**Hand-over note: visit to a group of water and food laboratories**

They need a manual single-beam UV-visible spectrophotometer: a bench instrument that measures how much light of one chosen wavelength a liquid lets through. Their old ones are worn out, and trainees find menu-driven ones slow. The operator sets the wavelength by hand and reads the result on a lit display. We expect to sell 2,000 a year.

What they asked for:

- Every wavelength from 210 nm (nitrate) to 900 nm (phosphate), set and read to within 2 nm. Bandwidth no more than 2.5 nm.
- A blank and three samples compared without opening the lid. Bringing up the next sample takes no more than 10 N, so the instrument doesn't creep on the bench.
- Their own cuvettes: 12.5 mm square, 45 mm tall, 10 mm path. Light must cross 15 mm above the cuvette's foot.
- Room light must not shift a reading while the lid is shut.
- Samples are in water or ethanol. A spilt cuvette must not reach live parts.
- The bench place is 420 mm wide and 440 mm deep, with every control at its furthest, leads not counted. A shelf hangs 300 mm above the bench, and the lid must open under it and stay open.
- One person carries it between rooms: 7 kg at most.
- Rooms reach 30 °C.
- Supply is 230 V, 50 Hz through a standard C13 lead. Readings go out by RS-232 on a nine-pin D-sub. It must pass IEC 61010-1.
- Their technician changes lamps on site with hand tools.

The maker builds laboratory instruments in small series. Its tool budget allows at most one side slide in any mould, and optics are aligned by hand on the bench.

The designer's answer:

## What the readings demand

Three demands shape the instrument: a bandwidth under 2.5 nm, a hand-set scale good to 2 nm, and four cells behind one shut lid. The loads are small, so position matters more than strength.

With a 1,200 lines/mm grating (833 nm spacing), 100 mm mirrors and 0.25 mm slits, the bandwidth is at most 0.25 / 97 × 833 = 2.15 nm, as each slit stands 97 mm from its mirror. A 600-line grating with the same slits would give 4.3 nm and fail.

## Main choices

| Question | Chosen | Rejected, and why |
|---|---|---|
| Light from 210 to 900 nm | Deuterium and tungsten lamps, one swinging mirror | Xenon flash: pulses vary, so it needs a second detector and a beam splitter |
| Monochromator | Crossed Czerny-Turner | Side-by-side Czerny-Turner: both slits face the same way, so a fold mirror must be bought and aligned |
| Hand-set wavelength | Spiral cam and lever | Sine bar on a 1 mm screw: a 33 mm arm needs 14 turns from 210 to 900 nm, and a turn counter |
| Four cells | Slide with a pull rod | Turret: its upright axle needs a right-angle drive to reach the front |
| Base | One casting | Folded tray: eleven separate tall pillars to fit and level |

## Turning the light through a right angle

The lamps sit behind the monochromator and the sample chamber to its left. Light enters the crossed layout from the rear and leaves to the left, so no fold mirror is needed. Each slit stands 97 mm from its mirror, the sideways focus of a 100 mm mirror used 14.15° off axis (100 × cos 14.15°).

The source mirror is 50 mm from either lamp and 114 mm from the entrance slit, which asks for a focal length of 1 / (1/50 + 1/114) = 34.8 mm. A stock 35 mm mirror does it. The lamps stand 30° each side of the line to the slit, so a 30° swing changes lamps. A cam-operated switch calls for the change near 350 nm. Pot magnets pull the mirror's seat onto fixed steel stops, so gearbox play doesn't move the image.

Three coloured glasses on a swinging frame block stray light and unwanted orders. They change at 305, 380 and 680 nm.

## A straight scale from a sine

Wavelength follows the sine of the grating's angle: 1,596 nm × sin(angle). The cam's flank absorbs that curve, so 190 to 1,100 nm spreads evenly over 300° of dial. A 22-tooth pinion drives a 108-tooth wheel, and the full range takes 300 / 360 × 4.91 = 4.1 turns of the knob.

The gears have 0.3 mm of backlash, worth 1 nm at the wheel's 54 mm pitch radius. The dial therefore sits on the cam's own shaft. The slack is felt at the knob but doesn't enter the reading, and a spring holds the lever on the cam.

An error of 0.01 mm at the 33 mm lever's end shifts the wavelength by up to 0.5 nm. The flank is therefore milled in one set-up with the cam's bore. An eccentric follower trims the lever by 0.5 mm each way, or 1.5%, to set the span. The grating's seat turns on its shaft to set zero.

Lines 5 nm apart lie 1.04 mm apart on the 72 mm dial. A vernier in the dial's own plane divides them to 1 nm.

## Four cells, one shut lid

The pockets are 12.7 mm square at 15 mm pitch, so the stroke is 45 mm. A spring presses each cuvette into two datum corners. The carriage is 66.4 mm long in a chamber 112 mm long inside, which leaves 45.6 mm: 0.3 mm past each end notch. One bore guides on a 6 mm rod. The other is 0.4 mm larger and only keeps the carriage level, so the rods can't fight each other.

A sprung ball of 6 to 12 N finds notches with 30° flanks. At 9 N and a friction angle of 8.5° it resists with 9 × tan 38.5° = 7.2 N, plus sliding friction.

Foam under the lid rests on a collar around the chamber's mouth, and felt closes the rod's hole. With the lid up, a shutter falls over the detector and gives the dark reading. Spills leave through a hollow pillar of the base, and the carriage shades that drain at both ends of travel.

## Materials and processes at 2,000 a year

| Pieces | Material | Process | What it asks of the shape |
|---|---|---|---|
| Shell, lid | ABS V0 | Moulded | Walls 3 and 2.5 mm; one level slide forms the console openings, screw and light holes are drilled |
| Base, optical box | Aluminium A380 | Die-cast, machined | Draft; cored pillars; optical seats and bores in one set-up |
| Dial wheel, filter cam, shutter | Acetal | Moulded | The wheel takes its torque through a square, the cam through a peg |
| Cell holder | PBT-GF30 | Moulded | Opposed drafts, so the cuvette stands upright |
| Carriage | Acetal | Sawn and bored | Plain block |
| Chamber, lamp cover, rear panel | Steel DC01 | Cut and folded | Relieved corners, even bend radii |
| Grating lever; wavelength cam | DC01; C45 | Laser-cut, reamed | Stock on the cam's flank for milling |
| Shafts, rods | Stainless 303 | Turned; guide rods, grating and dial shafts ground | Bar sizes |
| Dial, vernier | Aluminium 5052 | Laser-cut, engraved | Flat blanks; the vernier has two bends |
| Foam seals, felt, labels | Foam, felt, film | Die-cut | Flat outlines |

The main bought parts are the lamps, optics, both supplies, geared motor, bronze bushes, ball plunger, fan, and the fused C14 inlet with its two-pole switch.

## Order of building

1. Feet, supplies and main board go on the base, then the lamp plate with its lamps and mirror, and the lamp cover.
2. The optical box is fitted with bushes, slits, mirrors, grating, levers and cams. Zero is set while it is open.
3. The box is covered, the wheel is pressed on, and dial and vernier follow. The unit is screwed to the base.
4. Chamber, lens tube, carriage, guide rods, front plate and pull rod follow, then the rear panel and the rest of the wiring.
5. The shell comes down complete with lid and display. The knob goes on last.

## Against the brief

- **210 to 900 nm:** met by the drive, which covers 190 to 1,100 nm. At 900 nm light meets the grating at 51°, so its 25 mm width catches only 15.7 mm of the 20 mm beam. Signal there is to be tested.
- **Set and read to 2 nm:** missed as drawn. The scale resolves 1 nm, but the dial has lines in three lengths and no figures, so the operator must count from an end of the scale. Figures must be added. Accuracy is to be tested.
- **Bandwidth 2.5 nm:** 2.15 nm at most from slits and grating; mirror errors are to be tested.
- **Blank and three samples:** met, four pockets.
- **Cuvette and beam height:** met, 12.7 mm pockets with the beam 15 mm above their floor.
- **10 N to the next sample:** to be tested. About 8 N is estimated. The plunger's force runs from 6 N with the ball 0.9 mm out to 12 N with it fully in. Set 0.4 mm below the notched strip, the ball is pressed in 0.5 mm at most, which gives 6 + 6 × 0.5 / 0.9 = 9.3 N. The pull is then at most 9.3 × tan 38.5° = 7.4 N, or 8.2 N with 0.8 N of sliding friction. Springs vary, and a plunger screwed in too far pulls harder, so the pull must be checked with a spring balance.
- **Room light:** to be tested.
- **Spills:** to be tested. The drain empties onto the bench, which then needs wiping. Ethanol could lie there unseen, below air inlets that lead to hot lamps, so before release it needs a removable tray that carries it from the drain to the front, in sight and clear of the inlets.
- **Bench place 420 × 440 mm:** met, 370 mm wide and 389 mm deep with the rod out.
- **300 mm shelf:** met. The lid opens to 109°, past upright, and its lip passes about 263 mm at its highest.
- **7 kg:** met, 5.6 kg.
- **30 °C rooms:** to be tested. At the fan's free flow of 28 m³/h, 80 W warms the air by about 8.5 K; slots and louvres will reduce the flow.
- **Mains lead and RS-232:** met, C14 inlet and nine-pin D-sub.
- **IEC 61010-1:** to be tested. Base and rear panel each have their own earth point. The base has air slots 4 mm wide under the 12 V supply and the main board, where burning drops could fall through. Before release, the slots need baffles or fine mesh, unless that supply's case is shown to hold drops in and its output, which feeds the board, to be a limited-energy circuit.
- **Lamp change:** met with hand tools, but knob and shell must come off before the lamp cover's three screws. That bares mains terminals, even with the lead in and a lamp alight, so before release the shell needs a warning beside its screws to pull the lead out first. The model still lacks both this warning and the drain's tray.
- **One side slide in any mould:** met. The shell has one, for its console openings; the other moulded parts draw straight and need none.

design.py (build123d, millimetres) builds the pieces and their assembly, and ends with product, the parts list, where each made piece names the folder of its shop programs. Its other words: bodies: what moves as one, the first standing still; joins: how the copies of a body hold; joints: a tree, each at 0 in the pose drawn; stops: copies that meet at the end of a range; couples: gears, screws, belts and cables; followers: pushed along until they touch; springs: their two ends; order: each copy with the way it comes from, and how far; show: about six seconds of the product at work; bends: pressed aside as the other moves; yearly: how many are made in a year; spec: the ratings, loads, sizes and flows of such a product; harnesses: wires and cables with their ends, holds and runs, cut to length. Part 1 of 4:

FILE: design.py
"""Manual single-beam UV-visible spectrophotometer, 190 to 1100 nm, with a four-cell changer."""

import math
from functools import cache

from build123d import *


LOW, HIGH = (Align.CENTER, Align.CENTER, Align.MIN), (Align.CENTER, Align.CENTER, Align.MAX)
UP, DOWN, LEFT, RIGHT, FRONT, REAR = (0, 0, 1), (0, 0, -1), (-1, 0, 0), (1, 0, 0), (0, -1, 0), (0, 1, 0)


def sin(angle):
    return math.sin(math.radians(angle))


def cos(angle):
    return math.cos(math.radians(angle))


def tan(angle):
    return math.tan(math.radians(angle))


def polar(radius, angle):
    return Vector(radius * cos(angle), radius * sin(angle))


def bearing(line):
    return math.degrees(math.atan2(line.Y, line.X))


def lifted(point, z):
    return Vector(point).add((0, 0, z))


def grid(centre, dx, dy):
    return [Vector(centre) + (i * dx / 2, j * dy / 2) for j in (-1, 1) for i in (-1, 1)]


def facing(point, way):
    return Location(Plane(point, z_dir=way))


def turned(point, z, angle=0):
    return Location(lifted(point, z), (0, 0, angle))


# Shell, console and lid
SHELL_W, SHELL_D, SHELL_Z, DECK_Z, RIDGE_Z, WALL = 370, 320, 70, 144, 241, 3
LEAN, CONSOLE_LEAN, CONSOLE_Y = 6, 18, -26
ROOF_FALL = 12
EDGE_R, NOSE_R, COVE_R, RIDGE_R = 6.5, 8, 10, 7
INSIDE_R, ROOT_R = WALL / 2, 0.6  # between walls, and at the roots of ribs
NOSE_Y = -SHELL_D / 2 + (DECK_Z - SHELL_Z) * tan(LEAN)
PANEL_Z, RECESS, OVERLAY = 197.5, (310, 78, 0.5), (305, 74, 0.25)
CONSOLE = Plane((0, CONSOLE_Y + (PANEL_Z - DECK_Z) * tan(CONSOLE_LEAN), PANEL_Z), RIGHT, (0, -cos(CONSOLE_LEAN), sin(CONSOLE_LEAN)))
OVERLAY_SEAT = CONSOLE.offset(-RECESS[2])
DISPLAY_AT, DISPLAY = Vector(73, 14), (50.3, 19, 8)
LIGHTS, LIGHT_D = [Vector(27, 5 + 6 * k) for k in range(4)], 3
KEYS, KEY, KEY_PLAY, KEY_TRAVEL, BUTTON_H, KEY_PIP = [Vector(43 + 24.5 * k, -25) for k in range(4)], (14, 9.5), 0.4, 0.3, 4.3, 0.2
PANEL_BOARD_AT, PANEL_BOARD, PANEL_GAP = Vector(76, -2), (124, 66), 6
PANEL_SCREWS = [*grid(PANEL_BOARD_AT, 116, 46), Vector(80, -9)]
KNOB_AT, KNOB_Z, KNOB_D, KNOB_H, KNOB_RIBS = Vector(89, -68), 144.5, 42, 19, 44
KNOB_WALL = 2.5
WINDOW_AT, WINDOW, PANE = Vector(34, KNOB_AT.Y), (26, 14), (32, 20, 1.5)
LABEL_AT, LABEL = Vector(63.5, KNOB_AT.Y), (99, 44, 0.25)
LID_X, LID_W, LID_Z, LID_BULGE, LID_WALL, LID_BACK, LID_GAP = -71.5, 113, 126, 8, 2.5, -30.5, 0.5
HINGE, LID_OPEN, LINER_T = Vector(LID_X, -37, 138), 109.4, 3
MOUTH, COLLAR_Z = (85, 106), DECK_Z - LID_WALL - LINER_T
SKIRT_R = INSIDE_R - LID_GAP  # the lid's skirt keeps its gap round the corners of its seat

# Base and rear panel
FOOT_H, FEET = 20, grid((0, 0), 266, 244)
TUB, TUB_R, STEP_Z, STEP_OUT, STEP_R = (308, 274), 7, 46, 9.5, 13
FLOOR_Z, FLANGE_Z, BOSS_Z, SUPPLY_Z, SUPPLY_THREAD = FOOT_H + WALL, 74, 30.2, 28, 5
FACIA_X, FACIA, FACIA_Y, FACIA_Z = -69, (100, 32, 16), -155, 48
FACIA_WALL = 2
SIDE_SCREW_Z, SIDE_SCREW_Y = 81, 100
SIDE_SCREWS = [Plane((s * (SHELL_W / 2 - (SIDE_SCREW_Z - SHELL_Z) * tan(LEAN)), y, SIDE_SCREW_Z), REAR, (s * cos(LEAN), 0, sin(LEAN)))
               for s in (-1, 1) for y in (-SIDE_SCREW_Y, SIDE_SCREW_Y)]
SHEET, PLATE, BOARD, EDGE_BREAK = 1.5, 2, 1.6, 0.3
BACK_X, BACK_W, BACK_H, BACK_FOOT = 22, 256, 82, 12
BACK_AT = Vector(BACK_X, SHELL_D / 2 - WALL - 0.8, FLANGE_Z)
BACK = Plane((0, 0, 0), LEFT, (0, cos(LEAN), sin(LEAN)))
FAN_AT, INLET_AT, SERIAL_AT = Vector(-83, 40), Vector(47, 40), Vector(97, 40)
FAN_SCREWS = grid(FAN_AT, 50, 50)
INLET_SCREWS, SERIAL_SCREWS = [INLET_AT + (x, 0) for x in (-20, 20)], [SERIAL_AT + (x, 0) for x in (-12.5, 12.5)]
BACK_SCREWS, BACK_HOLE = [Vector(x, -6) for x in (-120, 0, 120)], 3.5
SUPPLY_AT, SUPPLY, SUPPLY_HOLES = Vector(-100, 75), (99, 82, 30), (74, 62)
SUPPLY_TERMINALS = {name: Vector(SUPPLY[0] / 2 - 8.5, 9.5 * (0.5 - k)) for k, name in enumerate(("L", "N", "PE", "-V", "+V"))}
ARC_SUPPLY_AT, ARC_SUPPLY, ARC_SUPPLY_HOLES = Vector(18, 78), (65, 100, 35), (50, 80)
SUPPLY_SCREWS = grid(SUPPLY_AT, *SUPPLY_HOLES) + grid(ARC_SUPPLY_AT, *ARC_SUPPLY_HOLES)
MAIN_AT, MAIN_BOARD, MAIN_HOLES = Vector(-86, -2), (112, 62), (104, 54)
EARTH_AT, EARTH_STUD = Vector(-30, 122), Vector(10, 58)  # on the base and on the rear panel

# The inlet's switch: a sprung plunger in the rocker's stem snaps over a crest
ROCKER_AT, ROCKER_TILT, ROCKER_HEEL, TRUNNION_D = Vector(0, 14, 2), 9, Vector(8.2, -3), 1.2
POLE_PITCH, TAB_PITCH, CREST_DEPTH, CREST_FLANK = 7, 8, 12.5, 15
STEM_D, STEM_L, TOGGLE_D, TOGGLE_L, TOGGLE_LIFT = 5, 10.5, 3, 6, 1
TOGGLE_WIRE, TOGGLE_FITTED, TOGGLE_FREE = 0.4, 6, 7.5
TOGGLE_REACH = (CREST_DEPTH * cos(CREST_FLANK) - TOGGLE_D / 2) / cos(ROCKER_TILT + CREST_FLANK) + TOGGLE_D / 2

# Sample chamber and cell changer
BEAM_Y, BEAM_Z, BEAM_HEIGHT = -92, 95, 15
CHAMBER_AT, CHAMBER_Z, CHAMBER = Vector(-70.5, BEAM_Y), 52, (91, 115, 67.5)
CHAMBER_SCREWS, SEAL_T, FELT_T = grid((0, 0), 64, 56), 5, 2
CORNER_SEAL, CORNERS = [(0, 0), (6, 0), (6, 1), (1, 6), (0, 6)], grid(CHAMBER_AT, CHAMBER[0] - 2 * SHEET, CHAMBER[1] - 2 * SHEET)
DRAIN_AT, DRAIN_D = Vector(-59, BEAM_Y), 8  # spills leave by a hollow pillar, which the carriage always shades
ROD_X, ROD_Z, ROD_D, ROD_L, ROD_THREAD, GUIDE_Z, GUIDE_PITCH, GUIDE_D = -76, 73.5, 6, 72.5, 10, 63, 35, 6
GUIDE_L, GUIDE_PLAY = CHAMBER[1], 0.08  # screwed to the front wall, and free to slide in the rear one
ROD_SEAT = 12  # the rod's full shank stands this deep in the carriage
ROD_KNOB_D, ROD_KNOB_L = 17, 20
ROD_KNOB = [(5.5, 0), (5.5, 4), (ROD_KNOB_D / 2, 12), (ROD_KNOB_D / 2, ROD_KNOB_L)]
CELL, POCKET, CELL_PITCH, HOLDER_FOOT, HOLDER_H = 12.5, 12.7, 15, 2, 32  # pockets for the 12.5 x 12.5 x 45 cuvette
RELIEF_D, RELIEF_AT, GUTTER, GUTTER_R = 1.5, POCKET / 2 - 0.5, 1.3, 0.6
CELLS = [Vector(0, CELL_PITCH * (k - 1.5)) for k in range(4)]
STROKE, OVERRUN, CARRIAGE = 3 * CELL_PITCH, 0.3, (50, 66.4, 20)
CARRIAGE_AT, CARRIAGE_TOP = Vector(ROD_X, BEAM_Y + STROKE / 2), BEAM_Z - BEAM_HEIGHT - HOLDER_FOOT
CARRIAGE_Z = CARRIAGE_TOP - CARRIAGE[2]
HOLDER_SCREWS, STRIP_SCREWS = [Vector(-17, y) for y in (-15, 15)], [Vector(0, y) for y in (-29.6, 29.6)]
LEAF_T, LEAF_PRESS, LEAF_KNEE, PRONG_PITCH = 0.5, 0.7, 16, 10
NOTCH_D, NOTCH_FLANK, BALL_D, PLUNGER_GAP = 2.2, 30, 3, 0.4
NOTCH_DEPTH = NOTCH_D / 2 * tan(NOTCH_FLANK)
BALL_Z = CARRIAGE_Z - SHEET + NOTCH_DEPTH - BALL_D / 2 / cos(NOTCH_FLANK)
SHUTTER_AT, SHUTTER_SWING, SHUTTER_TAIL = Vector(-114, 113), 30, Vector(-20, 5)
SHUTTER_PORT = Vector(BEAM_Y, BEAM_Z) - SHUTTER_AT
SHUTTER_STOP = SHUTTER_AT + Vector(13, -5.5).rotate(Axis.Z, bearing(SHUTTER_PORT))
PORT_X, DETECTOR_X = CHAMBER_AT.X + CHAMBER[0] / 2, CHAMBER_AT.X - CHAMBER[0] / 2
SHUTTER_HUB, APERTURE = 6.2, 9
SHUTTER_X = DETECTOR_X + SHEET + SHUTTER_HUB + 0.15
DETECTOR = Plane((DETECTOR_X + SHEET - 10, BEAM_Y, BEAM_Z), REAR, RIGHT)
DETECTOR_BOARD, DETECTOR_DROP, DETECTOR_SCREWS = (48, 34), -4, [Vector(x, 0) for x in (-19.5, 19.5)]
SHIELD, SHIELD_T, HOOD_FOOT = (44, 56, 17), 0.8, 11
SHIELD_SCREWS = [Vector(s * (SHIELD[1] / 2 + 7), DETECTOR_DROP) for s in (-1, 1)]

# Crossed Czerny-Turner monochromator
GROOVE, SHORTEST, LONGEST, SET_TO = 1e6 / 1200, 190, 1100, 550  # nm
END_STOPS = (SHORTEST - 5, LONGEST + 5)
FOCAL, SLIT, SLIT_T, SLIT_PLATE, JAW_W = 100, (0.25, 3), 0.2, 18, 6
CROSS, MIRROR_OUT, SLIT_OUT, GRATING_OUT = Vector(100, BEAM_Y), 30, 67, 35
GRATING_AT, GRATING = CROSS + (-GRATING_OUT, GRATING_OUT), (9.5, 25, 20)
OFF_AXIS = math.degrees(math.atan(GRATING_OUT / (GRATING_OUT + MIRROR_OUT))) / 2
HALF_ANGLE = 45 - 2 * OFF_AXIS
MIRROR_D, MIRROR_T, MOUNT_D, MOUNT_T, MOUNT_GAP = 20, 4, 26, 5, 5
MIRRORS = [Plane(lifted(CROSS + at + polar(-MIRROR_T, way), BEAM_Z), UP, polar(1, way))
           for at, way in (((0, -MIRROR_OUT), 90 + OFF_AXIS), ((MIRROR_OUT, 0), 180 - OFF_AXIS))]
MOUNT_SCREWS, MOUNT_SPRING = [polar(9, 120 * k) for k in range(3)], (4.6, 0.6)
ENTRANCE, EXIT = CROSS + (0, SLIT_OUT), CROSS + (-SLIT_OUT, 0)
SLITS, LEDGE_Z = [Plane(lifted(p, BEAM_Z), UP, way) for p, way in ((ENTRANCE, FRONT), (EXIT, RIGHT))], BEAM_Z - SLIT_PLATE / 2
BOX_Z, BOX_TOP, BOX_WALL, BOX_DRAFT, LEG_Z, SEAT_Z, TOWER_Z, PAD_Z = 75, 110, 3.9, (1, 1.5), 62, 77, 56, 81
MIRROR_WALLS = [lifted(m.from_local_coords((0, y, 0.7 - MOUNT_T - MOUNT_GAP)), -BEAM_Z) for m in MIRRORS for y in (-22, 22)]
BOX_CORNERS = [Vector(EXIT.X + 10, ENTRANCE.Y), Vector(EXIT.X, ENTRANCE.Y - 12), EXIT + (0, -20), *MIRROR_WALLS, ENTRANCE + (20, 0)]
LEGS = [Vector(44, -104), Vector(128, -100), Vector(124, -48)]
COVER_SCREWS = [Vector(32, -112), Vector(126, -132), Vector(151, -74), Vector(121, -24)]
TUBE_D, TUBE_THREAD, TUBE_BORE, TUBE_GROMMET, LENS_D = 16, 14, 10, 20, 12
TUBE_X, TUBE_SEAT, TUBE_NOSE, TUBE_RELIEF = PORT_X - SHEET, EXIT - (6.5, 0), 5.5, 1.5  # on its seat, the nose is 1 short of the slit
TUBE_L = TUBE_SEAT.X + TUBE_NOSE - TUBE_X

# Wavelength drive
MODULE, PINION_TEETH, WHEEL_TEETH, BACKLASH, DIAL_SWEEP = 1, 22, 108, 0.3, 300
RATIO, CENTRES = WHEEL_TEETH / PINION_TEETH, MODULE * (PINION_TEETH + WHEEL_TEETH) / 2
DIAL_AT = Vector(WINDOW_AT.X, KNOB_AT.Y + math.sqrt(CENTRES**2 - (KNOB_AT.X - WINDOW_AT.X) ** 2))
DIAL_D, DIAL_Z, DIAL_T, TICK, VERNIER_GAP = 72, 138.5, 1, 5, 0.3
VERNIER_SCREWS = [Vector(x, -66) for x in (5, 14)]
JOURNAL, SQUARE, FLANGE_T, FLOAT = 7.96, 5.5, 2, 0.1
SPIGOT, SPIGOT_BORE, NECK, HUB_BORE = 6.02, 6, 4.98, 5
LEVER_Z, WHEEL_Z, CAM_Z, CAM_T, STEP_CAM_Z = LEG_Z - FLANGE_T - FLOAT - PLATE, BOX_TOP + FLANGE_T + FLOAT, TOWER_Z - FLANGE_T - FLOAT - 4, 4, 44
LEVER_L, LEVER_START, PIN_D, TAIL_L, LEVER_TAIL = 33, 24, 3, 17, 110
ECCENTRIC_D, ECCENTRIC_H, ECCENTRIC_FLATS, THROW = 8, 7, (7, 3), 0.5
FRAME_AT, FRAME_ARM, FRAME_FOLLOWER, FRAME_STEP, FRAME_TAIL = Vector(90, -60), 48, polar(28, 113), 7.5, -70
BANDS, LAMP_CHANGE = (305, 380, 680), 350  # nm; the filters change where both neighbours pass, clear of the usual assays
FILTER, LOBE, SWITCH_ANGLE = (6.5, 2, 10), 3.6, -57.5  # the glasses are butted, with black cement
SWITCH_PRESSED = 13.55  # from the lobe to the screws of the subminiature roller switch, which trips at 13.7 to 15.3
STOP_D, STOP_BORE, PRESS = 4, 3.98, 0.04  # the m6 stop pin is 0.02 to 0.03 tight
STOP_AT, CAM_HOLES = Vector(72, -24), [Vector(-18, -2), Vector(-4, 14)]
SPRING_D, SPRING_WIRE, SPRING_L, EYE_D, LUG_L = 5, 0.5, 26, 2, 7
STUD_D, STUD_Z, SPINDLE_D, SPINDLE_L, PINION_H, SPINDLE_FLAT = 5.95, BOX_TOP + PLATE, 12, 43.5, 7.5, 5
SPINDLE_Z = STUD_Z + 2.5
KNOB_HUB, SET_SCREW_Z, CLIP_Z = 18.5, 5, SPINDLE_Z + SPINDLE_L - STUD_Z
STUD_L, STUD_FOOT = CLIP_Z + 2, (14, 2)
WHEEL_RIM, WHEEL_WEB, WHEEL_H, WHEEL_GATE = (2.5, 9.5), 2.5, 12, 10.5
WHEEL_PRESS, WHEEL_RELIEF_D, WHEEL_RELIEFS = 0.1, 2, grid((0, 0), 4.2, 4.2)
HUB_Z, HUB_D, HUB_PILOT, HUB_SCREW_Z = WHEEL_Z + WHEEL_H + FLOAT, 16, 8, 6
GRATING_SEAT_Z, GRATING_SEAT_W, GRATING_SEAT_NOSE = SEAT_Z + FLANGE_T + FLOAT, 20, 9
GRATING_LEDGE = BEAM_Z - GRATING[2] / 2 - GRATING_SEAT_Z
GRATING_SEAT = [(-13.5, 0), (GRATING_SEAT_NOSE, 0), (GRATING_SEAT_NOSE, GRATING_LEDGE), (-GRATING[0], GRATING_LEDGE), (-GRATING[0], 24), (-13.5, 24)]
PIVOT_L = SEAT_Z - LEG_Z + 2 * (FLANGE_T + FLOAT)
GRATING_SHAFT, FRAME_SHAFT = (PIVOT_L + GRATING_LEDGE - 0.4, PLATE - 0.2), (PIVOT_L, PLATE - 0.2)
DIAL_SHAFT, NECK_L = (WHEEL_Z - CAM_Z - CAM_T, CAM_Z + CAM_T - STEP_CAM_Z), 12


def dial_angle(nm):
    return DIAL_SWEEP * (nm - SHORTEST) / (LONGEST - SHORTEST)


def grating_angle(nm):
    """From zero order: wavelength = 2 d cos(a) sin(angle)."""
    return math.degrees(math.asin(nm / (2 * GROOVE * cos(HALF_ANGLE))))


def lever_angle(nm):
    return bearing(DIAL_AT - GRATING_AT) + LEVER_START + grating_angle(nm) - grating_angle(SHORTEST)


def frame_angle(band):
    return FRAME_STEP * (band - 1.5)


def frame_pin(band):
    """The filter frame's follower, from the dial's axis."""
    return FRAME_AT + FRAME_FOLLOWER.rotate(Axis.Z, frame_angle(band)) - DIAL_AT


def filter_x(band):
    """Where the beam crosses the filter frame."""
    return (CROSS.X - FRAME_AT.X + FRAME_ARM * sin(frame_angle(band))) / cos(frame_angle(band))


BAND, DIAL_TURN, GRATING_TURN = sum(SET_TO > nm for nm in BANDS), -dial_angle(SET_TO), grating_angle(SET_TO) - 45
MESH = bearing(DIAL_AT - KNOB_AT)
KNOB_TURN = 90 + (MESH - 90 + (180 - (DIAL_TURN - MESH - 180) * WHEEL_TEETH) / PINION_TEETH) % (360 / PINION_TEETH)
LOBE_R = frame_pin(0).length - PIN_D / 2 + LOBE
SWITCH = turned(DIAL_AT + polar(LOBE_R + SWITCH_PRESSED, SWITCH_ANGLE), STEP_CAM_Z - 1.7, SWITCH_ANGLE + 90) * Pos(-7.2, 0)
SWITCH_SCREWS, SWITCH_Z = [lifted((SWITCH * Pos(x, 0)).position, -SWITCH.position.Z) for x in (-4.75, 4.75)], SWITCH.position.Z + 6.4
SPRINGS = [(pivot + polar(TAIL_L, tail) + polar(SPRING_WIRE, pull), polar(1, pull))
           for pivot, tail, pull in ((GRATING_AT, lever_angle(SET_TO) + LEVER_TAIL, 198), (FRAME_AT, frame_angle(BAND) + FRAME_TAIL, 0))]
ANCHORS = [hook + way * (SPRING_L + SPRING_WIRE + LUG_L) for hook, way in SPRINGS]

# Light source
SOURCE_AT, LAMP_Z, LAMP_TOP, LAMP_OUT, LAMP_ANGLE = Vector(CROSS.X, 89), 57, 60, 50, 30
ARC_AT, BULB_AT = [SOURCE_AT + polar(LAMP_OUT, s * LAMP_ANGLE - 90) for s in (-1, 1)]
HOUSE_AT, HOUSE, HOUSE_T = SOURCE_AT - (0, 25), (90, 90, 68), 1
HOUSE_SCREWS = [Vector(x, s * (HOUSE[1] / 2 + 7)) for x, s in ((0, 1), (-15, -1), (15, -1))]
HOUSE_FOOT_W, LOUVRE = 44, (32, 10, 6)  # the louvres' mouths face away from the lamps' rays
ROOF_LOUVRES, REAR_LOUVRES = [Vector(x, y) for x in (-21, 21) for y in (4, 16, 28)], grid((0, 21), 42, 12)
LAMP_SCREWS = [HOUSE_AT + p for p in ((0, -33), (-33, 34), (33, 34))]
ARC_SCREWS, SOCKET_SCREWS = [ARC_AT + (0, y) for y in (-20, 20)], [BULB_AT + (0, y) for y in (-12, 12)]
MOTOR_SCREWS, MOTOR_Z = [SOURCE_AT + (x, -8) for x in (-17.5, 17.5)], LAMP_Z - 1  # insulating washers keep the plate's heat from the motor
SEAT_W, SOURCE_MIRROR, SOURCE_Z, SOCKET_H, LAMP_GROMMET = 24, (25, 5, 35), MOTOR_Z + 5, 12, 12
SEAT_SECTION = [(-7, 0), (14, 0), (14, 7), (9, 7), (9, 44), (5, 44), (5, 7), (-7, 7)]
# Two screwed pot magnets set each lamp's image on the slit, and pull the seat onto its steel stop through the gearbox's backlash,
# with 10 to 21 N mm against the motor's 34. The seat's height on the shaft sets the image's height.
LIMIT_Y, LIMIT_OUT, POT = 10.5, 1.5, (6, 4.5, 7)
LIMITS = [facing((s * SEAT_W / 2, LIMIT_Y, 3.5), (s, 0, 0)) for s in (-1, 1)]
SOURCE_STOPS = [SOURCE_AT + Vector(s * (SEAT_W / 2 + LIMIT_OUT + POT[1] + 2.1), LIMIT_Y).rotate(Axis.Z, -s * LAMP_ANGLE / 2) for s in (-1, 1)]
PILLARS = [(p, LEG_Z) for p in LEGS] + [(CHAMBER_AT + p, CHAMBER_Z) for p in CHAMBER_SCREWS] + [(p, LAMP_Z) for p in LAMP_SCREWS] + [(DRAIN_AT, CHAMBER_Z)]
ARC_SUPPLY_TOP = lifted(ARC_SUPPLY_AT, SUPPLY_Z + ARC_SUPPLY[2])
TIES = [*[Plane((x, y, FLOOR_Z), RIGHT, UP) for x, y in ((-10, 12), (60, 12), (15, -70))], Plane(ARC_SUPPLY_TOP + (8, -14, 0), RIGHT, UP),
        Plane(lifted(SUPPLY_AT - (5, 0), SUPPLY_Z + SUPPLY[2]), REAR, UP), Plane(lifted(CHAMBER_AT + (0, CHAMBER[1] / 2), BEAM_Z), UP, REAR),
        Plane(CONSOLE.from_local_coords((-15, -8, -WALL)), RIGHT, -CONSOLE.z_dir), Plane(ARC_SUPPLY_TOP + (-21, 20, 0), REAR, UP)]


def block(centre, z, size, height, radius=0, draft=0):
    """A prism from z, upward or downward, that narrows by its draft."""
    with BuildPart() as prism:
        with BuildSketch(Plane.XY.offset(z)), Locations(centre):
            RectangleRounded(*size[:2], radius) if radius else Rectangle(*size[:2])
        extrude(amount=height, taper=draft)
    return prism.part


def boss(centre, z, tip, d, draft=1.5):
    """A drafted boss from z to its tip, which is d across."""
    root = d + 2 * abs(tip - z) * tan(draft)
    return Solid.make_cone(root / 2, d / 2, abs(tip - z), Plane(lifted(centre, z), z_dir=(0, 0, tip - z)))


def bore(place, d, depth):
    """A hole below a place, with its drill's point."""
    with BuildPart() as hole:
        with BuildSketch(Plane.XZ):
            Polygon((0, 0), (0, -depth - 0.3 * d), (d / 2, -depth), (d / 2, 0), align=None)
        revolve(axis=Axis.Z)
    return place * hole.part


def strip(points, thickness, radius):
    """The section of a sheet that is bent along a centre line."""
    points = [Vector(p) for p in points]
    with BuildLine() as line:
        at = points[0]
        for before, corner, after in zip(points, points[1:], points[2:]):
            into, out = (corner - before).normalized(), (after - corner).normalized()
            setback = (radius + thickness / 2) * tan(into.get_angle(out) / 2)
            Line(at, corner - into * setback)
            at = TangentArc(corner - into * setback, corner + out * setback, tangent=into) @ 1
        Line(at, points[-1])
    left, right = [Face(line.wire().offset_2d(thickness / 2, side=side)) for side in (Side.LEFT, Side.RIGHT)]
    return (left if left.normal_at().Z > 0 else -left) + (right if right.normal_at().Z > 0 else -right)


def tray(size, t, foot=0):
    """A bent box, open upward, with lapped and relieved corners; its front and rear walls may end in feet."""
    length, width, height = size
    x, y = (length - t) / 2, (width - t) / 2
    across = [(-y, height), (-y, t / 2), (y, t / 2), (y, height)]
    if foot:
        across = [(-width / 2 - foot, height - t / 2), (-y, height - t / 2), *across[1:3], (y, height - t / 2), (width / 2 + foot, height - t / 2)]
    with BuildPart() as box:
        for plane, points, run in ((Plane.XZ, [(-x, height), (-x, t / 2), (x, t / 2), (x, height)], width), (Plane.YZ, across, length)):
            with BuildSketch(plane):
                add(strip(points, t, t))
            extrude(amount=run / 2 - 2 * t, both=True)
        with Locations((-x, 0, 2.5 * t), (x, 0, 2.5 * t)):
            Box(t, width - 2 * t - 0.4, height - 2.5 * t, align=LOW)
        with Locations((0, -y, 2.5 * t), (0, y, 2.5 * t)):
            Box(length, t, height - (5 if foot else 2.5) * t, align=LOW)
    return box.part


def gear(teeth):
    """The outline of an involute gear, with a tooth on +x."""
    pitch = MODULE * teeth / 2
    base, root, tip = pitch * cos(20), pitch - 1.25 * MODULE, pitch + MODULE

    def flank(r):
        roll = math.acos(min(1, base / r))
        return math.degrees((math.pi - BACKLASH / MODULE) / 2 / teeth + tan(20) - math.radians(20) - math.tan(roll) + roll)

    edges = []
    for k in range(teeth):
        a = 360 * k / teeth
        rise, fall = [[polar(r, a + s * flank(r)) for r in (root, pitch, tip)] for s in (-1, 1)]
        edges += [Edge.make_three_point_arc(*rise), Edge.make_line(rise[2], fall[2]), Edge.make_three_point_arc(*fall[::-1]),
                  Edge.make_line(fall[0], polar(root, a + 360 / teeth - flank(root)))]
    return Face(Wire(edges))


@cache
def shell_body(inset=0):
    """The shell's outside or, inset, its room."""
    low, half = SHELL_Z - 10, SHELL_D / 2 + 10 * tan(LEAN)
    ridge = Vector(CONSOLE_Y + (RIDGE_Z - DECK_Z) * tan(CONSOLE_LEAN), RIDGE_Z)
    eaves = Axis(ridge, polar(1, -ROOF_FALL)).intersect(Axis((half, low), polar(1, 90 + LEAN)))
    corners = {(eaves.X, eaves.Y): COVE_R, (ridge.X, ridge.Y): RIDGE_R, (CONSOLE_Y, DECK_Z): COVE_R, (NOSE_Y, DECK_Z): NOSE_R}
    with BuildPart() as body:
        with BuildSketch(Plane.YZ) as side:
            Polygon((-half, low), (half, low), *corners, align=None)
            for corner, radius in corners.items():
                fillet(side.vertices().sort_by_distance(corner)[0], radius)
            if inset:
                offset(amount=-inset)
        extrude(amount=SHELL_W, both=True)
        for s in (-1, 1):
            split(bisect_by=Plane((s * SHELL_W / 2, 0, SHELL_Z), z_dir=(s * cos(LEAN), 0, sin(LEAN))).offset(-inset), keep=Keep.BOTTOM)
        sides = body.faces().sort_by(Axis.X)
        fillet([e for face in (sides[0], sides[-1]) for e in face.edges() if e.center().Z > SHELL_Z], EDGE_R - inset)
        split(bisect_by=Plane.XY.offset(SHELL_Z - inset))
    return body.part


def rebate(out, z):
    """The lid's seat in the deck or, a wall further out, its underside. The open lid leans on the whole width of its back."""
    with BuildPart() as seat:
        add(block((LID_X, HINGE.Y + 9.5 - 75), z, (LID_W + 1 + 2 * out, 150 + 2 * out), 30, INSIDE_R + out if out else 0, -0.5))
        fillet(seat.edges().group_by(Axis.Z)[0], INSIDE_R + out)
    return seat.part


@cache
def deck_cuts():
    with BuildPart() as cuts:
        add(rebate(0, LID_Z))
        add(block(CHAMBER_AT, LID_Z, (MOUTH[0] + 4.6, MOUTH[1] + 4.6), COLLAR_Z - LID_Z, 4, 0.7), mode=Mode.SUBTRACT)  # light-trap collar
        fillet(cuts.faces().sort_by(Axis.Z)[0].inner_wires()[0].edges(), INSIDE_R)
        for s in (-1, 1):  # saddles under the hinge pins
            add(block((LID_X + s * LID_W / 2, HINGE.Y - 0.8), LID_Z, (6, 2.6), HINGE.Z - PIN_D / 2 - LID_Z, draft=0.7), mode=Mode.SUBTRACT)
        add(block(CHAMBER_AT, LID_Z - WALL, MOUTH, 20, 2, -0.7))
        add(block(LABEL_AT, DECK_Z - LABEL[2], (LABEL[0] + 1, LABEL[1] + 1), 1, 2.5))
        add(block(WINDOW_AT, DECK_Z - LABEL[2] - PANE[2], (PANE[0] + 0.4, PANE[1] + 0.4), 2, 2.2))
        add(block(WINDOW_AT, DECK_Z - WALL, WINDOW, WALL, 2))
        with Locations(lifted(KNOB_AT, DECK_Z)):
            Cylinder(SPINDLE_D / 2 + 1, WALL, align=HIGH)
    return cuts.part


def panel_holes(skew=0):
    with BuildSketch() as holes, Locations((0, -skew / 2)):
        with Locations(DISPLAY_AT):
            Rectangle(DISPLAY[0] + 0.7, DISPLAY[1] + 0.6 + skew)
        with Locations(*KEYS):
            RectangleRounded(KEY[0] + 0.6, KEY[1] + 0.6 + skew, 1.3)
    return holes.sketch


def console_cuts(out=1):
    """The overlay's recess and the openings, which a level slide forms."""
    skin = WALL - RECESS[2]
    with BuildPart() as cuts:
        with BuildSketch(OVERLAY_SEAT):
            RectangleRounded(*RECESS[:2], 1)
        extrude(amount=out, dir=FRONT)
        with BuildSketch(OVERLAY_SEAT):
            add(panel_holes(skin * tan(CONSOLE_LEAN)))
        extrude(amount=skin / cos(CONSOLE_LEAN), dir=REAR)
    return cuts.part


def rim_cuts():
    with BuildPart() as cuts:
        with BuildSketch(Plane.XZ.offset(SHELL_D / 2)), Locations((ROD_X, ROD_Z - 6.5)):
            SlotOverall(24, 12, rotation=90)
        extrude(amount=-5)
        add(block((BACK_X, SHELL_D / 2), SHELL_Z, (BACK_W - 12, 40), BACK_H - 2, draft=3))  # for the rear panel
        for s in (-1, 1):  # hoods over the hinge pins
            add(block((LID_X + s * (LID_W / 2 + 3), HINGE.Y), LID_Z - WALL, (7.3, PIN_D + 2), HINGE.Z + PIN_D / 2 + 0.15 - LID_Z + WALL, draft=3))
    return cuts.part


@cache
def shell_moulding():
    with BuildPart() as room:
        add(shell_body(WALL))
        add(rebate(WALL, LID_Z - WALL), mode=Mode.SUBTRACT)
        fillet(room.edges(Select.NEW), INSIDE_R)
        for p in grid((0, 0), SHELL_W - 8, 140):  # ribs that stand on the base
            add(block(p, FLANGE_Z, (8, 1.4), 50, draft=-0.5), mode=Mode.SUBTRACT)
        for x in (-100, -45, 10, 65, 110):  # forks that back the rear panel's top edge
            edge, top = Vector(BACK_X + x, BACK_AT.Y - BACK_H * sin(LEAN) - SHEET), FLANGE_Z + BACK_H
            add(block(edge, top - 5, (1.2, 13), 70, draft=-0.5) - block(edge + (0, 4), top - 6, (6, 10), 7.5, draft=3), mode=Mode.SUBTRACT)
    with BuildPart() as shell:
        add(shell_body())
        for cut in (room.part, deck_cuts(), console_cuts(), rim_cuts()):
            add(cut, mode=Mode.SUBTRACT)
    return shell.part


def make_shell():
    with BuildPart() as shell:
        add(shell_moulding())
        with Locations(*SIDE_SCREWS, *[OVERLAY_SEAT.location * Pos(p) for p in PANEL_SCREWS]):
            CounterSinkHole(1.7, 3.4, 2 * WALL, 90)
        with Locations(OVERLAY_SEAT), Locations(*LIGHTS):
            Hole(LIGHT_D / 2, WALL)
    return shell.part


@cache
def lid_body(inset=0):
    """The lid about its hinge; its lip swells forward in the middle, for a finger."""
    low, top, half = LID_Z + LID_GAP - HINGE.Z, DECK_Z - HINGE.Z - inset, LID_W / 2
    with BuildPart() as body:
        for x in (-half - 1, -half / 2, 0, half / 2, half + 1):
            lean = math.degrees(math.atan(tan(LEAN) + LID_BULGE * (1 - (x / half) ** 2) / (DECK_Z - LID_Z)))
            nose = NOSE_Y - HINGE.Y + inset * tan(45 - lean / 2)
            with BuildSketch(Plane.YZ.offset(x)) as section:
                Polygon((nose - (top - low + 1) * tan(lean), low - 1), (20, low - 1), (20, top), (nose, top), align=None)
                fillet(section.vertices().sort_by_distance((nose, top))[0], NOSE_R - inset)
        loft()
        back = LID_BACK - HINGE.Y + 2 * inset
        add(block((0, back - 75), low - inset / 5, (LID_W - 2 * inset, 150), 20, draft=0.5), mode=Mode.INTERSECT)
    return body.part


@cache
def lid_moulding():
    skin = DECK_Z - LID_WALL - HINGE.Z
    with BuildPart() as room:
        add(lid_body(LID_WALL))
        sides = room.faces().sort_by(Axis.X)
        fillet([e for face in (sides[0], sides[-1]) for e in face.edges() if e.geom_type != GeomType.LINE], LID_WALL / 2)
    with BuildPart() as lid:
        add(lid_body())
        fillet(lid.edges().filter_by(Axis.Y).group_by(Axis.Z)[0], SKIRT_R)
        add(room.part, mode=Mode.SUBTRACT)
        add(block((0, 6), skin, (LID_W + 4, 18), -20, draft=-3), mode=Mode.SUBTRACT)
        for s in (-1, 1):  # hinge lugs
            add(block((s * (LID_W / 2 - 6), 0), skin, (5, 8), -skin - 3.5, draft=1))
        add(block(blade_at(), skin, (3, 14), SHUTTER_AT.Y + SHUTTER_TAIL.Y + 3 - DECK_Z + LID_WALL, draft=0.7))  # works the shutter
        fillet(lid.edges(Select.LAST).group_by(Axis.Z, tol_digits=2)[-1], ROOT_R)
    return lid.part


def blade_at():
    return Vector(SHUTTER_X - 1.5 - HINGE.X, SHUTTER_AT.X + SHUTTER_TAIL.X + 3 - HINGE.Y)


def make_lid():
    with BuildPart() as lid:
        add(lid_moulding())
        Cylinder(PIN_D / 2, LID_W, rotation=(0, 90, 0), mode=Mode.SUBTRACT)
    return lid.part


def make_lid_liner():
    """A light trap: it carries the shut lid on the collar, while the lid's skirt hangs clear."""
    with BuildPart() as liner:
        with BuildSketch():
            with Locations((CHAMBER_AT.X - HINGE.X, CHAMBER_AT.Y - HINGE.Y - 0.75)):
                RectangleRounded(MOUTH[0] + 8, MOUTH[1] + 4.5, 2)
            with Locations(blade_at()):
                RectangleRounded(4.6, 15.6, 0.5, mode=Mode.SUBTRACT)
        extrude(amount=LINER_T)
    return liner.part


def make_overlay():
    with BuildPart() as overlay:
        with BuildSketch():
            RectangleRounded(*OVERLAY[:2], 1)
            add(panel_holes(), mode=Mode.SUBTRACT)
            with Locations(*LIGHTS):
                Circle(LIGHT_D / 2, mode=Mode.SUBTRACT)
        extrude(amount=OVERLAY[2])
    return overlay.part


def make_deck_label():
    with BuildPart() as label:
        with BuildSketch():
            RectangleRounded(*LABEL[:2], 2)
            with Locations(WINDOW_AT - LABEL_AT):
                RectangleRounded(*WINDOW, 2, mode=Mode.SUBTRACT)
            with Locations(KNOB_AT - LABEL_AT):
                Circle(SPINDLE_D / 2 + 1, mode=Mode.SUBTRACT)
        extrude(amount=LABEL[2])
    return label.part


def make_dial_window():
    return block((0, 0), 0, PANE, PANE[2], 2)


def make_key():
    flange = PANEL_GAP - BUTTON_H - KEY_PLAY
    with BuildPart() as key:
        add(block((0, 0), KEY_PIP, (KEY[0] + 3, KEY[1] + 3), flange - KEY_PIP, 1.5))
        add(block((0, 0), flange, KEY, 4, 1, 1))
        chamfer(key.edges().group_by(Axis.Z)[-1], 0.4)
        add(block((0, 0), KEY_PIP, (KEY[0] - 3, KEY[1] - 3), 3.7 - KEY_PIP, 0.5, 1), mode=Mode.SUBTRACT)
        add(boss((0, 0), 3.7, 0, 2.2, 1))
    return key.part


@cache
def knob_moulding():
    radius, top = KNOB_D / 2 - 0.6, KNOB_H - KNOB_WALL
    with BuildPart() as knob:
        add(boss((0, 0), 0, KNOB_H, 2 * radius - 0.7, 1))
        chamfer(knob.edges().group_by(Axis.Z)[-1], 1.5)
        rib = boss((0.5 - radius, 0), 0, top, 1.7, 0.9)
        with PolarLocations(0, KNOB_RIBS, 180 / KNOB_RIBS):
            add(rib)
        add(boss((0, 0), 0, top, 2 * radius - 5, 1), mode=Mode.SUBTRACT)
        add(boss((0, 0), top, 0, KNOB_HUB, 0.5))
        ceiling = knob.faces().filter_by_position(Axis.Z, top - 0.1, top + 0.1).sort_by(SortBy.AREA)[-1]
        fillet(ceiling.edges(), KNOB_WALL / 2)
        seat = boss((0, 0), 0, top, SPINDLE_D + 0.04, 0.5)
        add(seat.split(Plane((SPINDLE_FLAT + 0.02, 0, top), z_dir=(cos(0.5), 0, sin(0.5))), Keep.BOTTOM), mode=Mode.SUBTRACT)
    return knob.part


def make_knob():
    with BuildPart() as knob:
        add(knob_moulding())
        add(bore(facing((KNOB_D / 2, 0, SET_SCREW_Z), RIGHT), 5, 5), mode=Mode.SUBTRACT)  # for the set screw and its insert
        add(bore(facing((KNOB_D / 2, 0, SET_SCREW_Z), RIGHT), 4, KNOB_D / 2), mode=Mode.SUBTRACT)
    return knob.part


@cache
def tub_body(inset=0):
    """The stepped tub's outside or, inset, its room."""
    with BuildPart() as step:
        add(block((0, 0), FLANGE_Z, [v + 2 * (STEP_OUT + 0.5 - inset) for v in TUB], STEP_Z + inset - FLANGE_Z, TUB_R + STEP_OUT + 0.5 - inset, 2))
        fillet(step.edges().group_by(Axis.Z)[0], STEP_R - inset)
        add(block((0, 0), STEP_Z + 10, [v + 2 * (1.3 - inset) for v in TUB], FOOT_H + inset - STEP_Z - 10, TUB_R + 1.3 - inset, 2))
        if inset:
            fillet(step.edges().group_by(Axis.Z)[0], 1.5)
    return step.part


def pillar_cores():
    return [boss(p, FOOT_H, z - 6, 9.4, 2) for p, z in PILLARS]


def base_windows():
    """The bay for the sample chamber, the way to its ball plunger, and the air inlets."""
    vents = [block(c + (9 * k, 0), FOOT_H, (4, 36), WALL, 1.9, -3) for c in (SUPPLY_AT, MAIN_AT) for k in range(-3, 4)]
    return [block((FACIA_X, -SHELL_D / 2), STEP_Z, (FACIA[0] + 0.6, 54), 30, draft=-1), boss((ROD_X, BEAM_Y), FLOOR_Z, FOOT_H, 8), *vents]


def base_casting(stock=0):
    inner = WALL / cos(LEAN) + (FLANGE_Z - WALL - SHELL_Z) * tan(LEAN)
    with BuildPart() as base:
        add(tub_body())
        add(block((0, 0), FLANGE_Z - WALL, (SHELL_W - 2 * inner - 1.2, SHELL_D - 2 * inner - 1.2), WALL, 5))
        add([block((math.copysign(SHELL_W / 2 - inner - 4, side.origin.X), side.origin.Y), FLANGE_Z - WALL, (8, 18), 16, draft=LEAN) for side in SIDE_SCREWS])
        add(tub_body(WALL), mode=Mode.SUBTRACT)
        add([boss(p, FLOOR_Z, z + stock, 15.4 - 2 * stock * tan(2), 2) for p, z in PILLARS])
        add([boss(p, FLOOR_Z, z, 7, 3) for points, z in ((SUPPLY_SCREWS, SUPPLY_Z), (grid(MAIN_AT, *MAIN_HOLES), BOSS_Z)) for p in points])
        add([boss(p, FLOOR_Z, BOSS_Z - 2, 10, 3) for p in FEET + [EARTH_AT]])
        add(pillar_cores() + base_windows(), mode=Mode.SUBTRACT)
    return base.part


def make_base():
    with BuildPart() as base:
        add(base_casting())
        for points, d in (([p for p, z in PILLARS[3:-1]] + [EARTH_AT], 4), (LEGS, 4.5), (FEET, 5), (grid(MAIN_AT, *MAIN_HOLES), 3),
                          (SUPPLY_SCREWS + [BACK_AT + p for p in BACK_SCREWS], 3.4), ([DRAIN_AT], DRAIN_D)):
            with Locations(*points):
                Hole(d / 2, 2 * FLANGE_Z)
        with Locations(*SIDE_SCREWS):
            Hole(1.5, 12)
    return base.part


def rod_holes():
    """The guide rods' screws and the pull rod, from the pull rod's axis."""
    return [(Vector(s * GUIDE_PITCH / 2, GUIDE_Z - ROD_Z), 3.4) for s in (-1, 1)] + [(Vector(0, 0), ROD_D + 0.8)]


def front_plate_body():
    centre = (FACIA_X - ROD_X, FACIA_Z + FACIA[1] / 2 - ROD_Z + 5)
    with BuildPart() as body:
        add(block(centre, -FACIA[2], (FACIA[0], FACIA[1] + 10), FACIA[2], 3.5, 0.5))
        fillet(body.edges().group_by(Axis.Z)[-1], 2.5)
        add(block((0, FACIA_Z + FACIA[1] - ROD_Z + 20), 0, (2 * FACIA[0], 40), -FACIA[2], draft=3), mode=Mode.SUBTRACT)
    return body.part


def make_front_plate():
    depth, hollow = CHAMBER_AT.Y - CHAMBER[1] / 2 - FACIA_Y, (FACIA[0] - 2 * FACIA_WALL, FACIA[1] + 10 - 2 * FACIA_WALL)
    with BuildPart() as plate:
        add(front_plate_body())
        add(block((FACIA_X - ROD_X, FACIA_Z + FACIA[1] / 2 - ROD_Z + 5), -FACIA[2], hollow, FACIA[2] - FACIA_WALL, 1.5, 0.5), mode=Mode.SUBTRACT)
        for (p, d), gap in zip(rod_holes(), (0, 0, FELT_T + 0.3)):
            add(boss(p, -FACIA_WALL, gap - depth, d + 3))
            add(boss(p, -depth, 0, d, 0.6), mode=Mode.SUBTRACT)
        back = plate.faces().filter_by(Plane.XY).sort_by(Axis.Z)[-2]
        fillet(back.edges().sort_by(Axis.Y)[:-1], FACIA_WALL / 2)
    return plate.part


def folded_panel():
    corner = SHEET / 2 * (1 + sin(LEAN)) / cos(LEAN)
    with BuildPart() as panel:
        with BuildSketch(Plane.YZ):
            add(strip([(-BACK_FOOT, SHEET / 2), (-corner, SHEET / 2), Vector(-corner, SHEET / 2) + polar(BACK_H, 90 + LEAN)], SHEET, SHEET))
        extrude(amount=BACK_W / 2, both=True)
        fillet(panel.edges().filter_by(Axis((0, 0, 0), BACK.z_dir)).group_by(Axis.Z)[-1] + panel.edges().filter_by(Axis.Z).group_by(Axis.Y)[0], 2)
        with BuildSketch(BACK):
            with Locations(FAN_AT):
                for k in range(-3, 4):
                    with Locations((0, 7 * k)):
                        SlotOverall(2 * round(math.sqrt(27**2 - (7 * k) ** 2)), 4.5)
            with Locations(INLET_AT):
                RectangleRounded(27.5, 47.5, 2)  # IEC C14 inlet with fuse and switch
            with Locations(SERIAL_AT):
                RectangleRounded(19.6, 11, 2)  # nine-pin D-sub
            for points, d in ((FAN_SCREWS, 4.5), (INLET_SCREWS + SERIAL_SCREWS, 3.4), ([EARTH_STUD], 4)):
                with Locations(*points):
                    Circle(d / 2)
        extrude(amount=-SHEET, mode=Mode.SUBTRACT)
        with Locations(*BACK_SCREWS):
            Hole(BACK_HOLE / 2, SHEET)
    return panel.part


def make_rear_panel():
    """The fan's slots lie open to the hand, so their edges are broken."""
    with BuildPart() as panel:
        add(folded_panel())
        outside = panel.faces().filter_by(BACK).sort_by(Axis.Y)[-1]
        slots = outside.inner_wires().filter_by(lambda wire: len(wire.edges()) == 4)
        chamfer(slots.edges(), EDGE_BREAK)
    return panel.part


def make_chamber():
    with BuildPart() as chamber:
        add(tray(CHAMBER, SHEET))
        with Locations(*CHAMBER_SCREWS):
            Hole(2.25, SHEET)
        with Locations((ROD_X - CHAMBER_AT.X, 0)):
            Hole(3.2, SHEET)
        with Locations(DRAIN_AT - CHAMBER_AT):
            Hole(DRAIN_D / 2 - 0.5, SHEET)
        for way, d in ((FRONT, 3.4), (REAR, GUIDE_D + 0.1)):
            with BuildSketch(Plane.XZ), Locations((ROD_X - CHAMBER_AT.X, GUIDE_Z - CHAMBER_Z)), GridLocations(GUIDE_PITCH, 0, 2, 1):
                Circle(d / 2)
            extrude(amount=CHAMBER[1], dir=way, mode=Mode.SUBTRACT)
        add(bore(facing((ROD_X - CHAMBER_AT.X, -CHAMBER[1] / 2, ROD_Z - CHAMBER_Z), FRONT), ROD_D + 1.4, SHEET), mode=Mode.SUBTRACT)
        beam = Vector(BEAM_Y, BEAM_Z)
        left = [(beam, APERTURE), (SHUTTER_AT, 4.2), (SHUTTER_STOP, 3), *[(beam + p, 4.2) for p in DETECTOR_SCREWS + SHIELD_SCREWS]]
        for s, holes in ((1, [(beam, TUBE_GROMMET)]), (-1, left)):
            with BuildSketch(Plane.YZ):
                for p, d in holes:
                    with Locations(p - Vector(BEAM_Y, CHAMBER_Z)):
                        Circle(d / 2)
            extrude(amount=s * CHAMBER[0], mode=Mode.SUBTRACT)
    return chamber.part


def make_chamber_seal():
    """Drawn free; the chamber's rim squeezes it by 30%."""
    with BuildPart() as seal:
        with BuildSketch():
            RectangleRounded(MOUTH[0] + 12, MOUTH[1] + 12, 4)
            RectangleRounded(*MOUTH, 2, mode=Mode.SUBTRACT)
        extrude(amount=SEAL_T)
    return seal.part


def make_corner_seal():
    """Bedded in sealant, it shuts a corner's seam and bend relief against light and spills."""
    with BuildPart() as seal:
        with BuildSketch():
            Polygon(*CORNER_SEAL, align=None)
        extrude(amount=CHAMBER[2] - SHEET)
    return seal.part


def pad(side, hole, thickness):
    with BuildPart() as part:
        add(block((0, 0), 0, (side, side), thickness, 2))
        Hole(hole / 2)
    return part.part


def make_detector_seal():
    return pad(18, APERTURE, SEAL_T)


def make_rod_felt():
    """It keeps room light from following the pull rod in."""
    return pad(12, ROD_D, FELT_T)


def make_guide_rod():
    with BuildPart() as rod:
        Cylinder((GUIDE_D - GUIDE_PLAY) / 2, GUIDE_L, align=LOW)
        chamfer(rod.edges().filter_by(GeomType.CIRCLE), 0.3)
        add(bore(facing((0, 0, 0), DOWN), 3, 8), mode=Mode.SUBTRACT)
    return rod.part


def make_pull_rod():
    with BuildPart() as rod:
        Cylinder(ROD_D / 2, ROD_L, align=LOW)
        with Locations((0, 0, -ROD_THREAD)):
            Cylinder(2, ROD_L + 2 * ROD_THREAD, align=LOW)
        ends = rod.edges().filter_by(GeomType.CIRCLE).group_by(Axis.Z)
        chamfer(ends[0] + ends[-1], 0.5)
        with Locations((0, 0, -0.75), (0, 0, ROD_L + 0.75)):  # thread reliefs
            Cylinder(ROD_D / 2, 1.5, mode=Mode.SUBTRACT)
            Cylinder(1.5, 1.5)
    return rod.part


def rod_knob_section():
    with BuildSketch() as section:
        Polygon((0, 0), *ROD_KNOB, (0, ROD_KNOB_L), align=None)
        for corner, radius in zip(ROD_KNOB[1:], (8, 8, 3)):
            fillet(section.vertices().sort_by_distance(corner)[0], radius)
    return section.sketch


def make_rod_knob():
    with BuildPart() as knob:
        revolve(Plane.XZ * rod_knob_section(), Axis.Z)
        add(bore(facing((0, 0, 0), DOWN), 4, ROD_THREAD + 3), mode=Mode.SUBTRACT)
    return knob.part


def make_carriage():
    with BuildPart() as carriage:
        Box(*CARRIAGE, align=LOW)
        for s, d in ((-1, GUIDE_D), (1, GUIDE_D + 0.4)):  # one bore guides, the other only keeps it level
            with Locations(facing((s * GUIDE_PITCH / 2, 0, GUIDE_Z - CARRIAGE_Z), FRONT)):
                Hole(d / 2, CARRIAGE[1])
        mouth = facing((0, -CARRIAGE[1] / 2, ROD_Z - CARRIAGE_Z), FRONT)
        add(bore(mouth, 4, ROD_SEAT + ROD_THREAD + 3), mode=Mode.SUBTRACT)
        with Locations(mouth):
            Hole((ROD_D + 0.05) / 2, ROD_SEAT)
        add([bore(turned(p, CARRIAGE[2]), 3, 9.5) for p in HOLDER_SCREWS] + [bore(facing(p, DOWN), 3, 9) for p in STRIP_SCREWS], mode=Mode.SUBTRACT)
    return carriage.part


def make_detent_strip():
    """Its conical notches are greased; each draws the ball in from 0.6 off centre."""
    with BuildPart() as detent:
        add(block((0, 0), 0, (10, CARRIAGE[1] - 1), SHEET, 2))
        with Locations(*CELLS):
            Cone(NOTCH_D / 2, 0, NOTCH_DEPTH, align=LOW, mode=Mode.SUBTRACT)
        with Locations(*STRIP_SCREWS):
            Hole(1.6)
    return detent.part


def pocket_lanes():
    """The beam's lane and the spring's side of a pocket, which leave its two datum corners."""
    return [block((x, 0), -HOLDER_FOOT, (20, width), HOLDER_H, draft=-3) for x, width in ((0, 5.6), (-8.5, 20))]


def corner_reliefs(side, z, tip):
    """Two corners of a pocket, rounded outward so that they clear the cuvette's edges."""
    return [boss((side * RELIEF_AT, s * RELIEF_AT), z, tip, RELIEF_D, 0.5) for s in (-1, 1)]

def pocket_corners():
    top = HOLDER_H - HOLDER_FOOT - 1.5
    square = block((0, 0), top, (POCKET, POCKET), -top - HOLDER_FOOT, RELIEF_D / 2, -0.5)
    return square + corner_reliefs(1, -HOLDER_FOOT, HOLDER_H - HOLDER_FOOT) - pocket_lanes()


def round_bottom(room):
    with BuildPart() as rounded:
        add(room)
        fillet(rounded.edges().group_by(Axis.Z)[0], GUTTER_R)
    return rounded.part


def cell_pocket():
    """Opposed drafts hold the cuvette upright: the sides are at size at the floor, the datum corners at the top."""
    depth = HOLDER_H - HOLDER_FOOT
    sides = round_bottom(block((0, 0), -GUTTER_R, (POCKET, POCKET), depth + GUTTER_R, RELIEF_D / 2, -0.5))
    with BuildPart() as pocket:
        add([sides & lane for lane in pocket_lanes()] + [round_bottom(relief) for relief in corner_reliefs(-1, depth, -GUTTER_R)])
        add(block((0, 0), 0, [POCKET - 2 * GUTTER] * 2, -HOLDER_FOOT, 1, -30), mode=Mode.SUBTRACT)  # the cuvette stands above the rounded gutter
        add(pocket_corners())
        add(block((0, 0), depth, (POCKET + 1.5, POCKET + 1.5), -2, draft=25))  # lead-in
        add(pocket_lanes()[0].split(Plane.XY.offset(BEAM_HEIGHT - 7)))
        add(block((-POCKET / 2 - 1, 0), LEAF_KNEE + 1, (4, POCKET + 0.5), depth, draft=-0.5))  # the spring reaches in here
    return pocket.part


def make_cell_holder():
    length = STROKE + POCKET + 4.8
    with BuildPart() as holder:
        add(block((-5.5, 0), 0, (32, length + 3), HOLDER_FOOT, 2))
        add(block((0, 0), HOLDER_FOOT, (POCKET + 4.8, length), HOLDER_H - HOLDER_FOOT, 1, 0.5))
        fillet(holder.faces().filter_by(Plane.XY).sort_by(Axis.Z)[1].inner_wires()[0].edges(), 1.2)
        add([turned(p, HOLDER_FOOT) * cell_pocket() for p in CELLS], mode=Mode.SUBTRACT)
        with Locations((3, 0)):  # spills run out below the pockets' corners
            Box(2.4, length + 4, 0.6, align=LOW, mode=Mode.SUBTRACT)
        with Locations(*HOLDER_SCREWS):
            Hole(1.6, HOLDER_FOOT)
    return holder.part


def make_cell_spring():
    """Drawn free. Two prongs press each cuvette on its edges, clear of its window and below the pocket's top."""
    back, tip = -11.5, -CELL / 2 + LEAF_PRESS + 0.8
    nose = LEAF_KNEE + tip - back
    with BuildPart() as spring:
        with BuildSketch(Plane.XZ):
            add(strip([(-21, LEAF_T / 2), (back, LEAF_T / 2), (back, LEAF_KNEE), (tip, nose), (tip - 3.5, nose + 3.5)], LEAF_T, 4 * LEAF_T))
        extrude(amount=STROKE / 2 + 6, both=True)
        with BuildSketch(Plane.YZ):
            with Locations((0, 30)):
                Rectangle(STROKE + 20, 52)
            with Locations(*[(p.Y, 0) for p in CELLS]), GridLocations(PRONG_PITCH, 0, 2, 1):
                Rectangle(2, 80, mode=Mode.SUBTRACT)
        extrude(amount=-15, mode=Mode.SUBTRACT)
        with Locations(*HOLDER_SCREWS):
            Hole(1.6, LEAF_T)
    return spring.part


def make_shutter():
    """With the lid up, its cup falls over the detector's aperture for the dark reading."""
    flag = SHUTTER_PORT.rotate(Axis.Z, SHUTTER_SWING)
    with BuildPart() as shutter:
        with BuildSketch():
            SlotCenterPoint(flag / 2, flag, 8)
            SlotCenterPoint(SHUTTER_TAIL / 2, SHUTTER_TAIL, 6)
            with Locations(flag):
                Circle(7.5)
        extrude(amount=-3)
        with Locations(lifted(flag, 0.3 - SHUTTER_HUB)):
            add(sleeve(15, 11, SHUTTER_HUB - 3.3))
        Cylinder(4, SHUTTER_HUB, align=HIGH)
        Hole(2.25)
    return shutter.part


def make_detector_shield():
    with BuildPart() as shield:
        add(tray(SHIELD, SHIELD_T, HOOD_FOOT))
        with Locations(*[(0, p.X) for p in SHIELD_SCREWS]):
            Hole(1.7)
        with Locations((-SHIELD[0] / 2, 0, SHIELD[2])):
            Box(4, 12, 9, align=HIGH, mode=Mode.SUBTRACT)  # for the plug
    return shield.part


def box_outline(out):
    with BuildSketch() as outline:
        Polygon(*BOX_CORNERS, align=None)
        fillet(outline.vertices(), 4)
        offset(amount=out)
    return outline.sketch


def box_cores():
    """Tapered pins from above, then from below, where the bushes are bored."""
    return [boss(p, z, BOX_Z, 8.6, 2) for z in (BOX_TOP + 1, TOWER_Z - 1) for p in (GRATING_AT, FRAME_AT, DIAL_AT)]
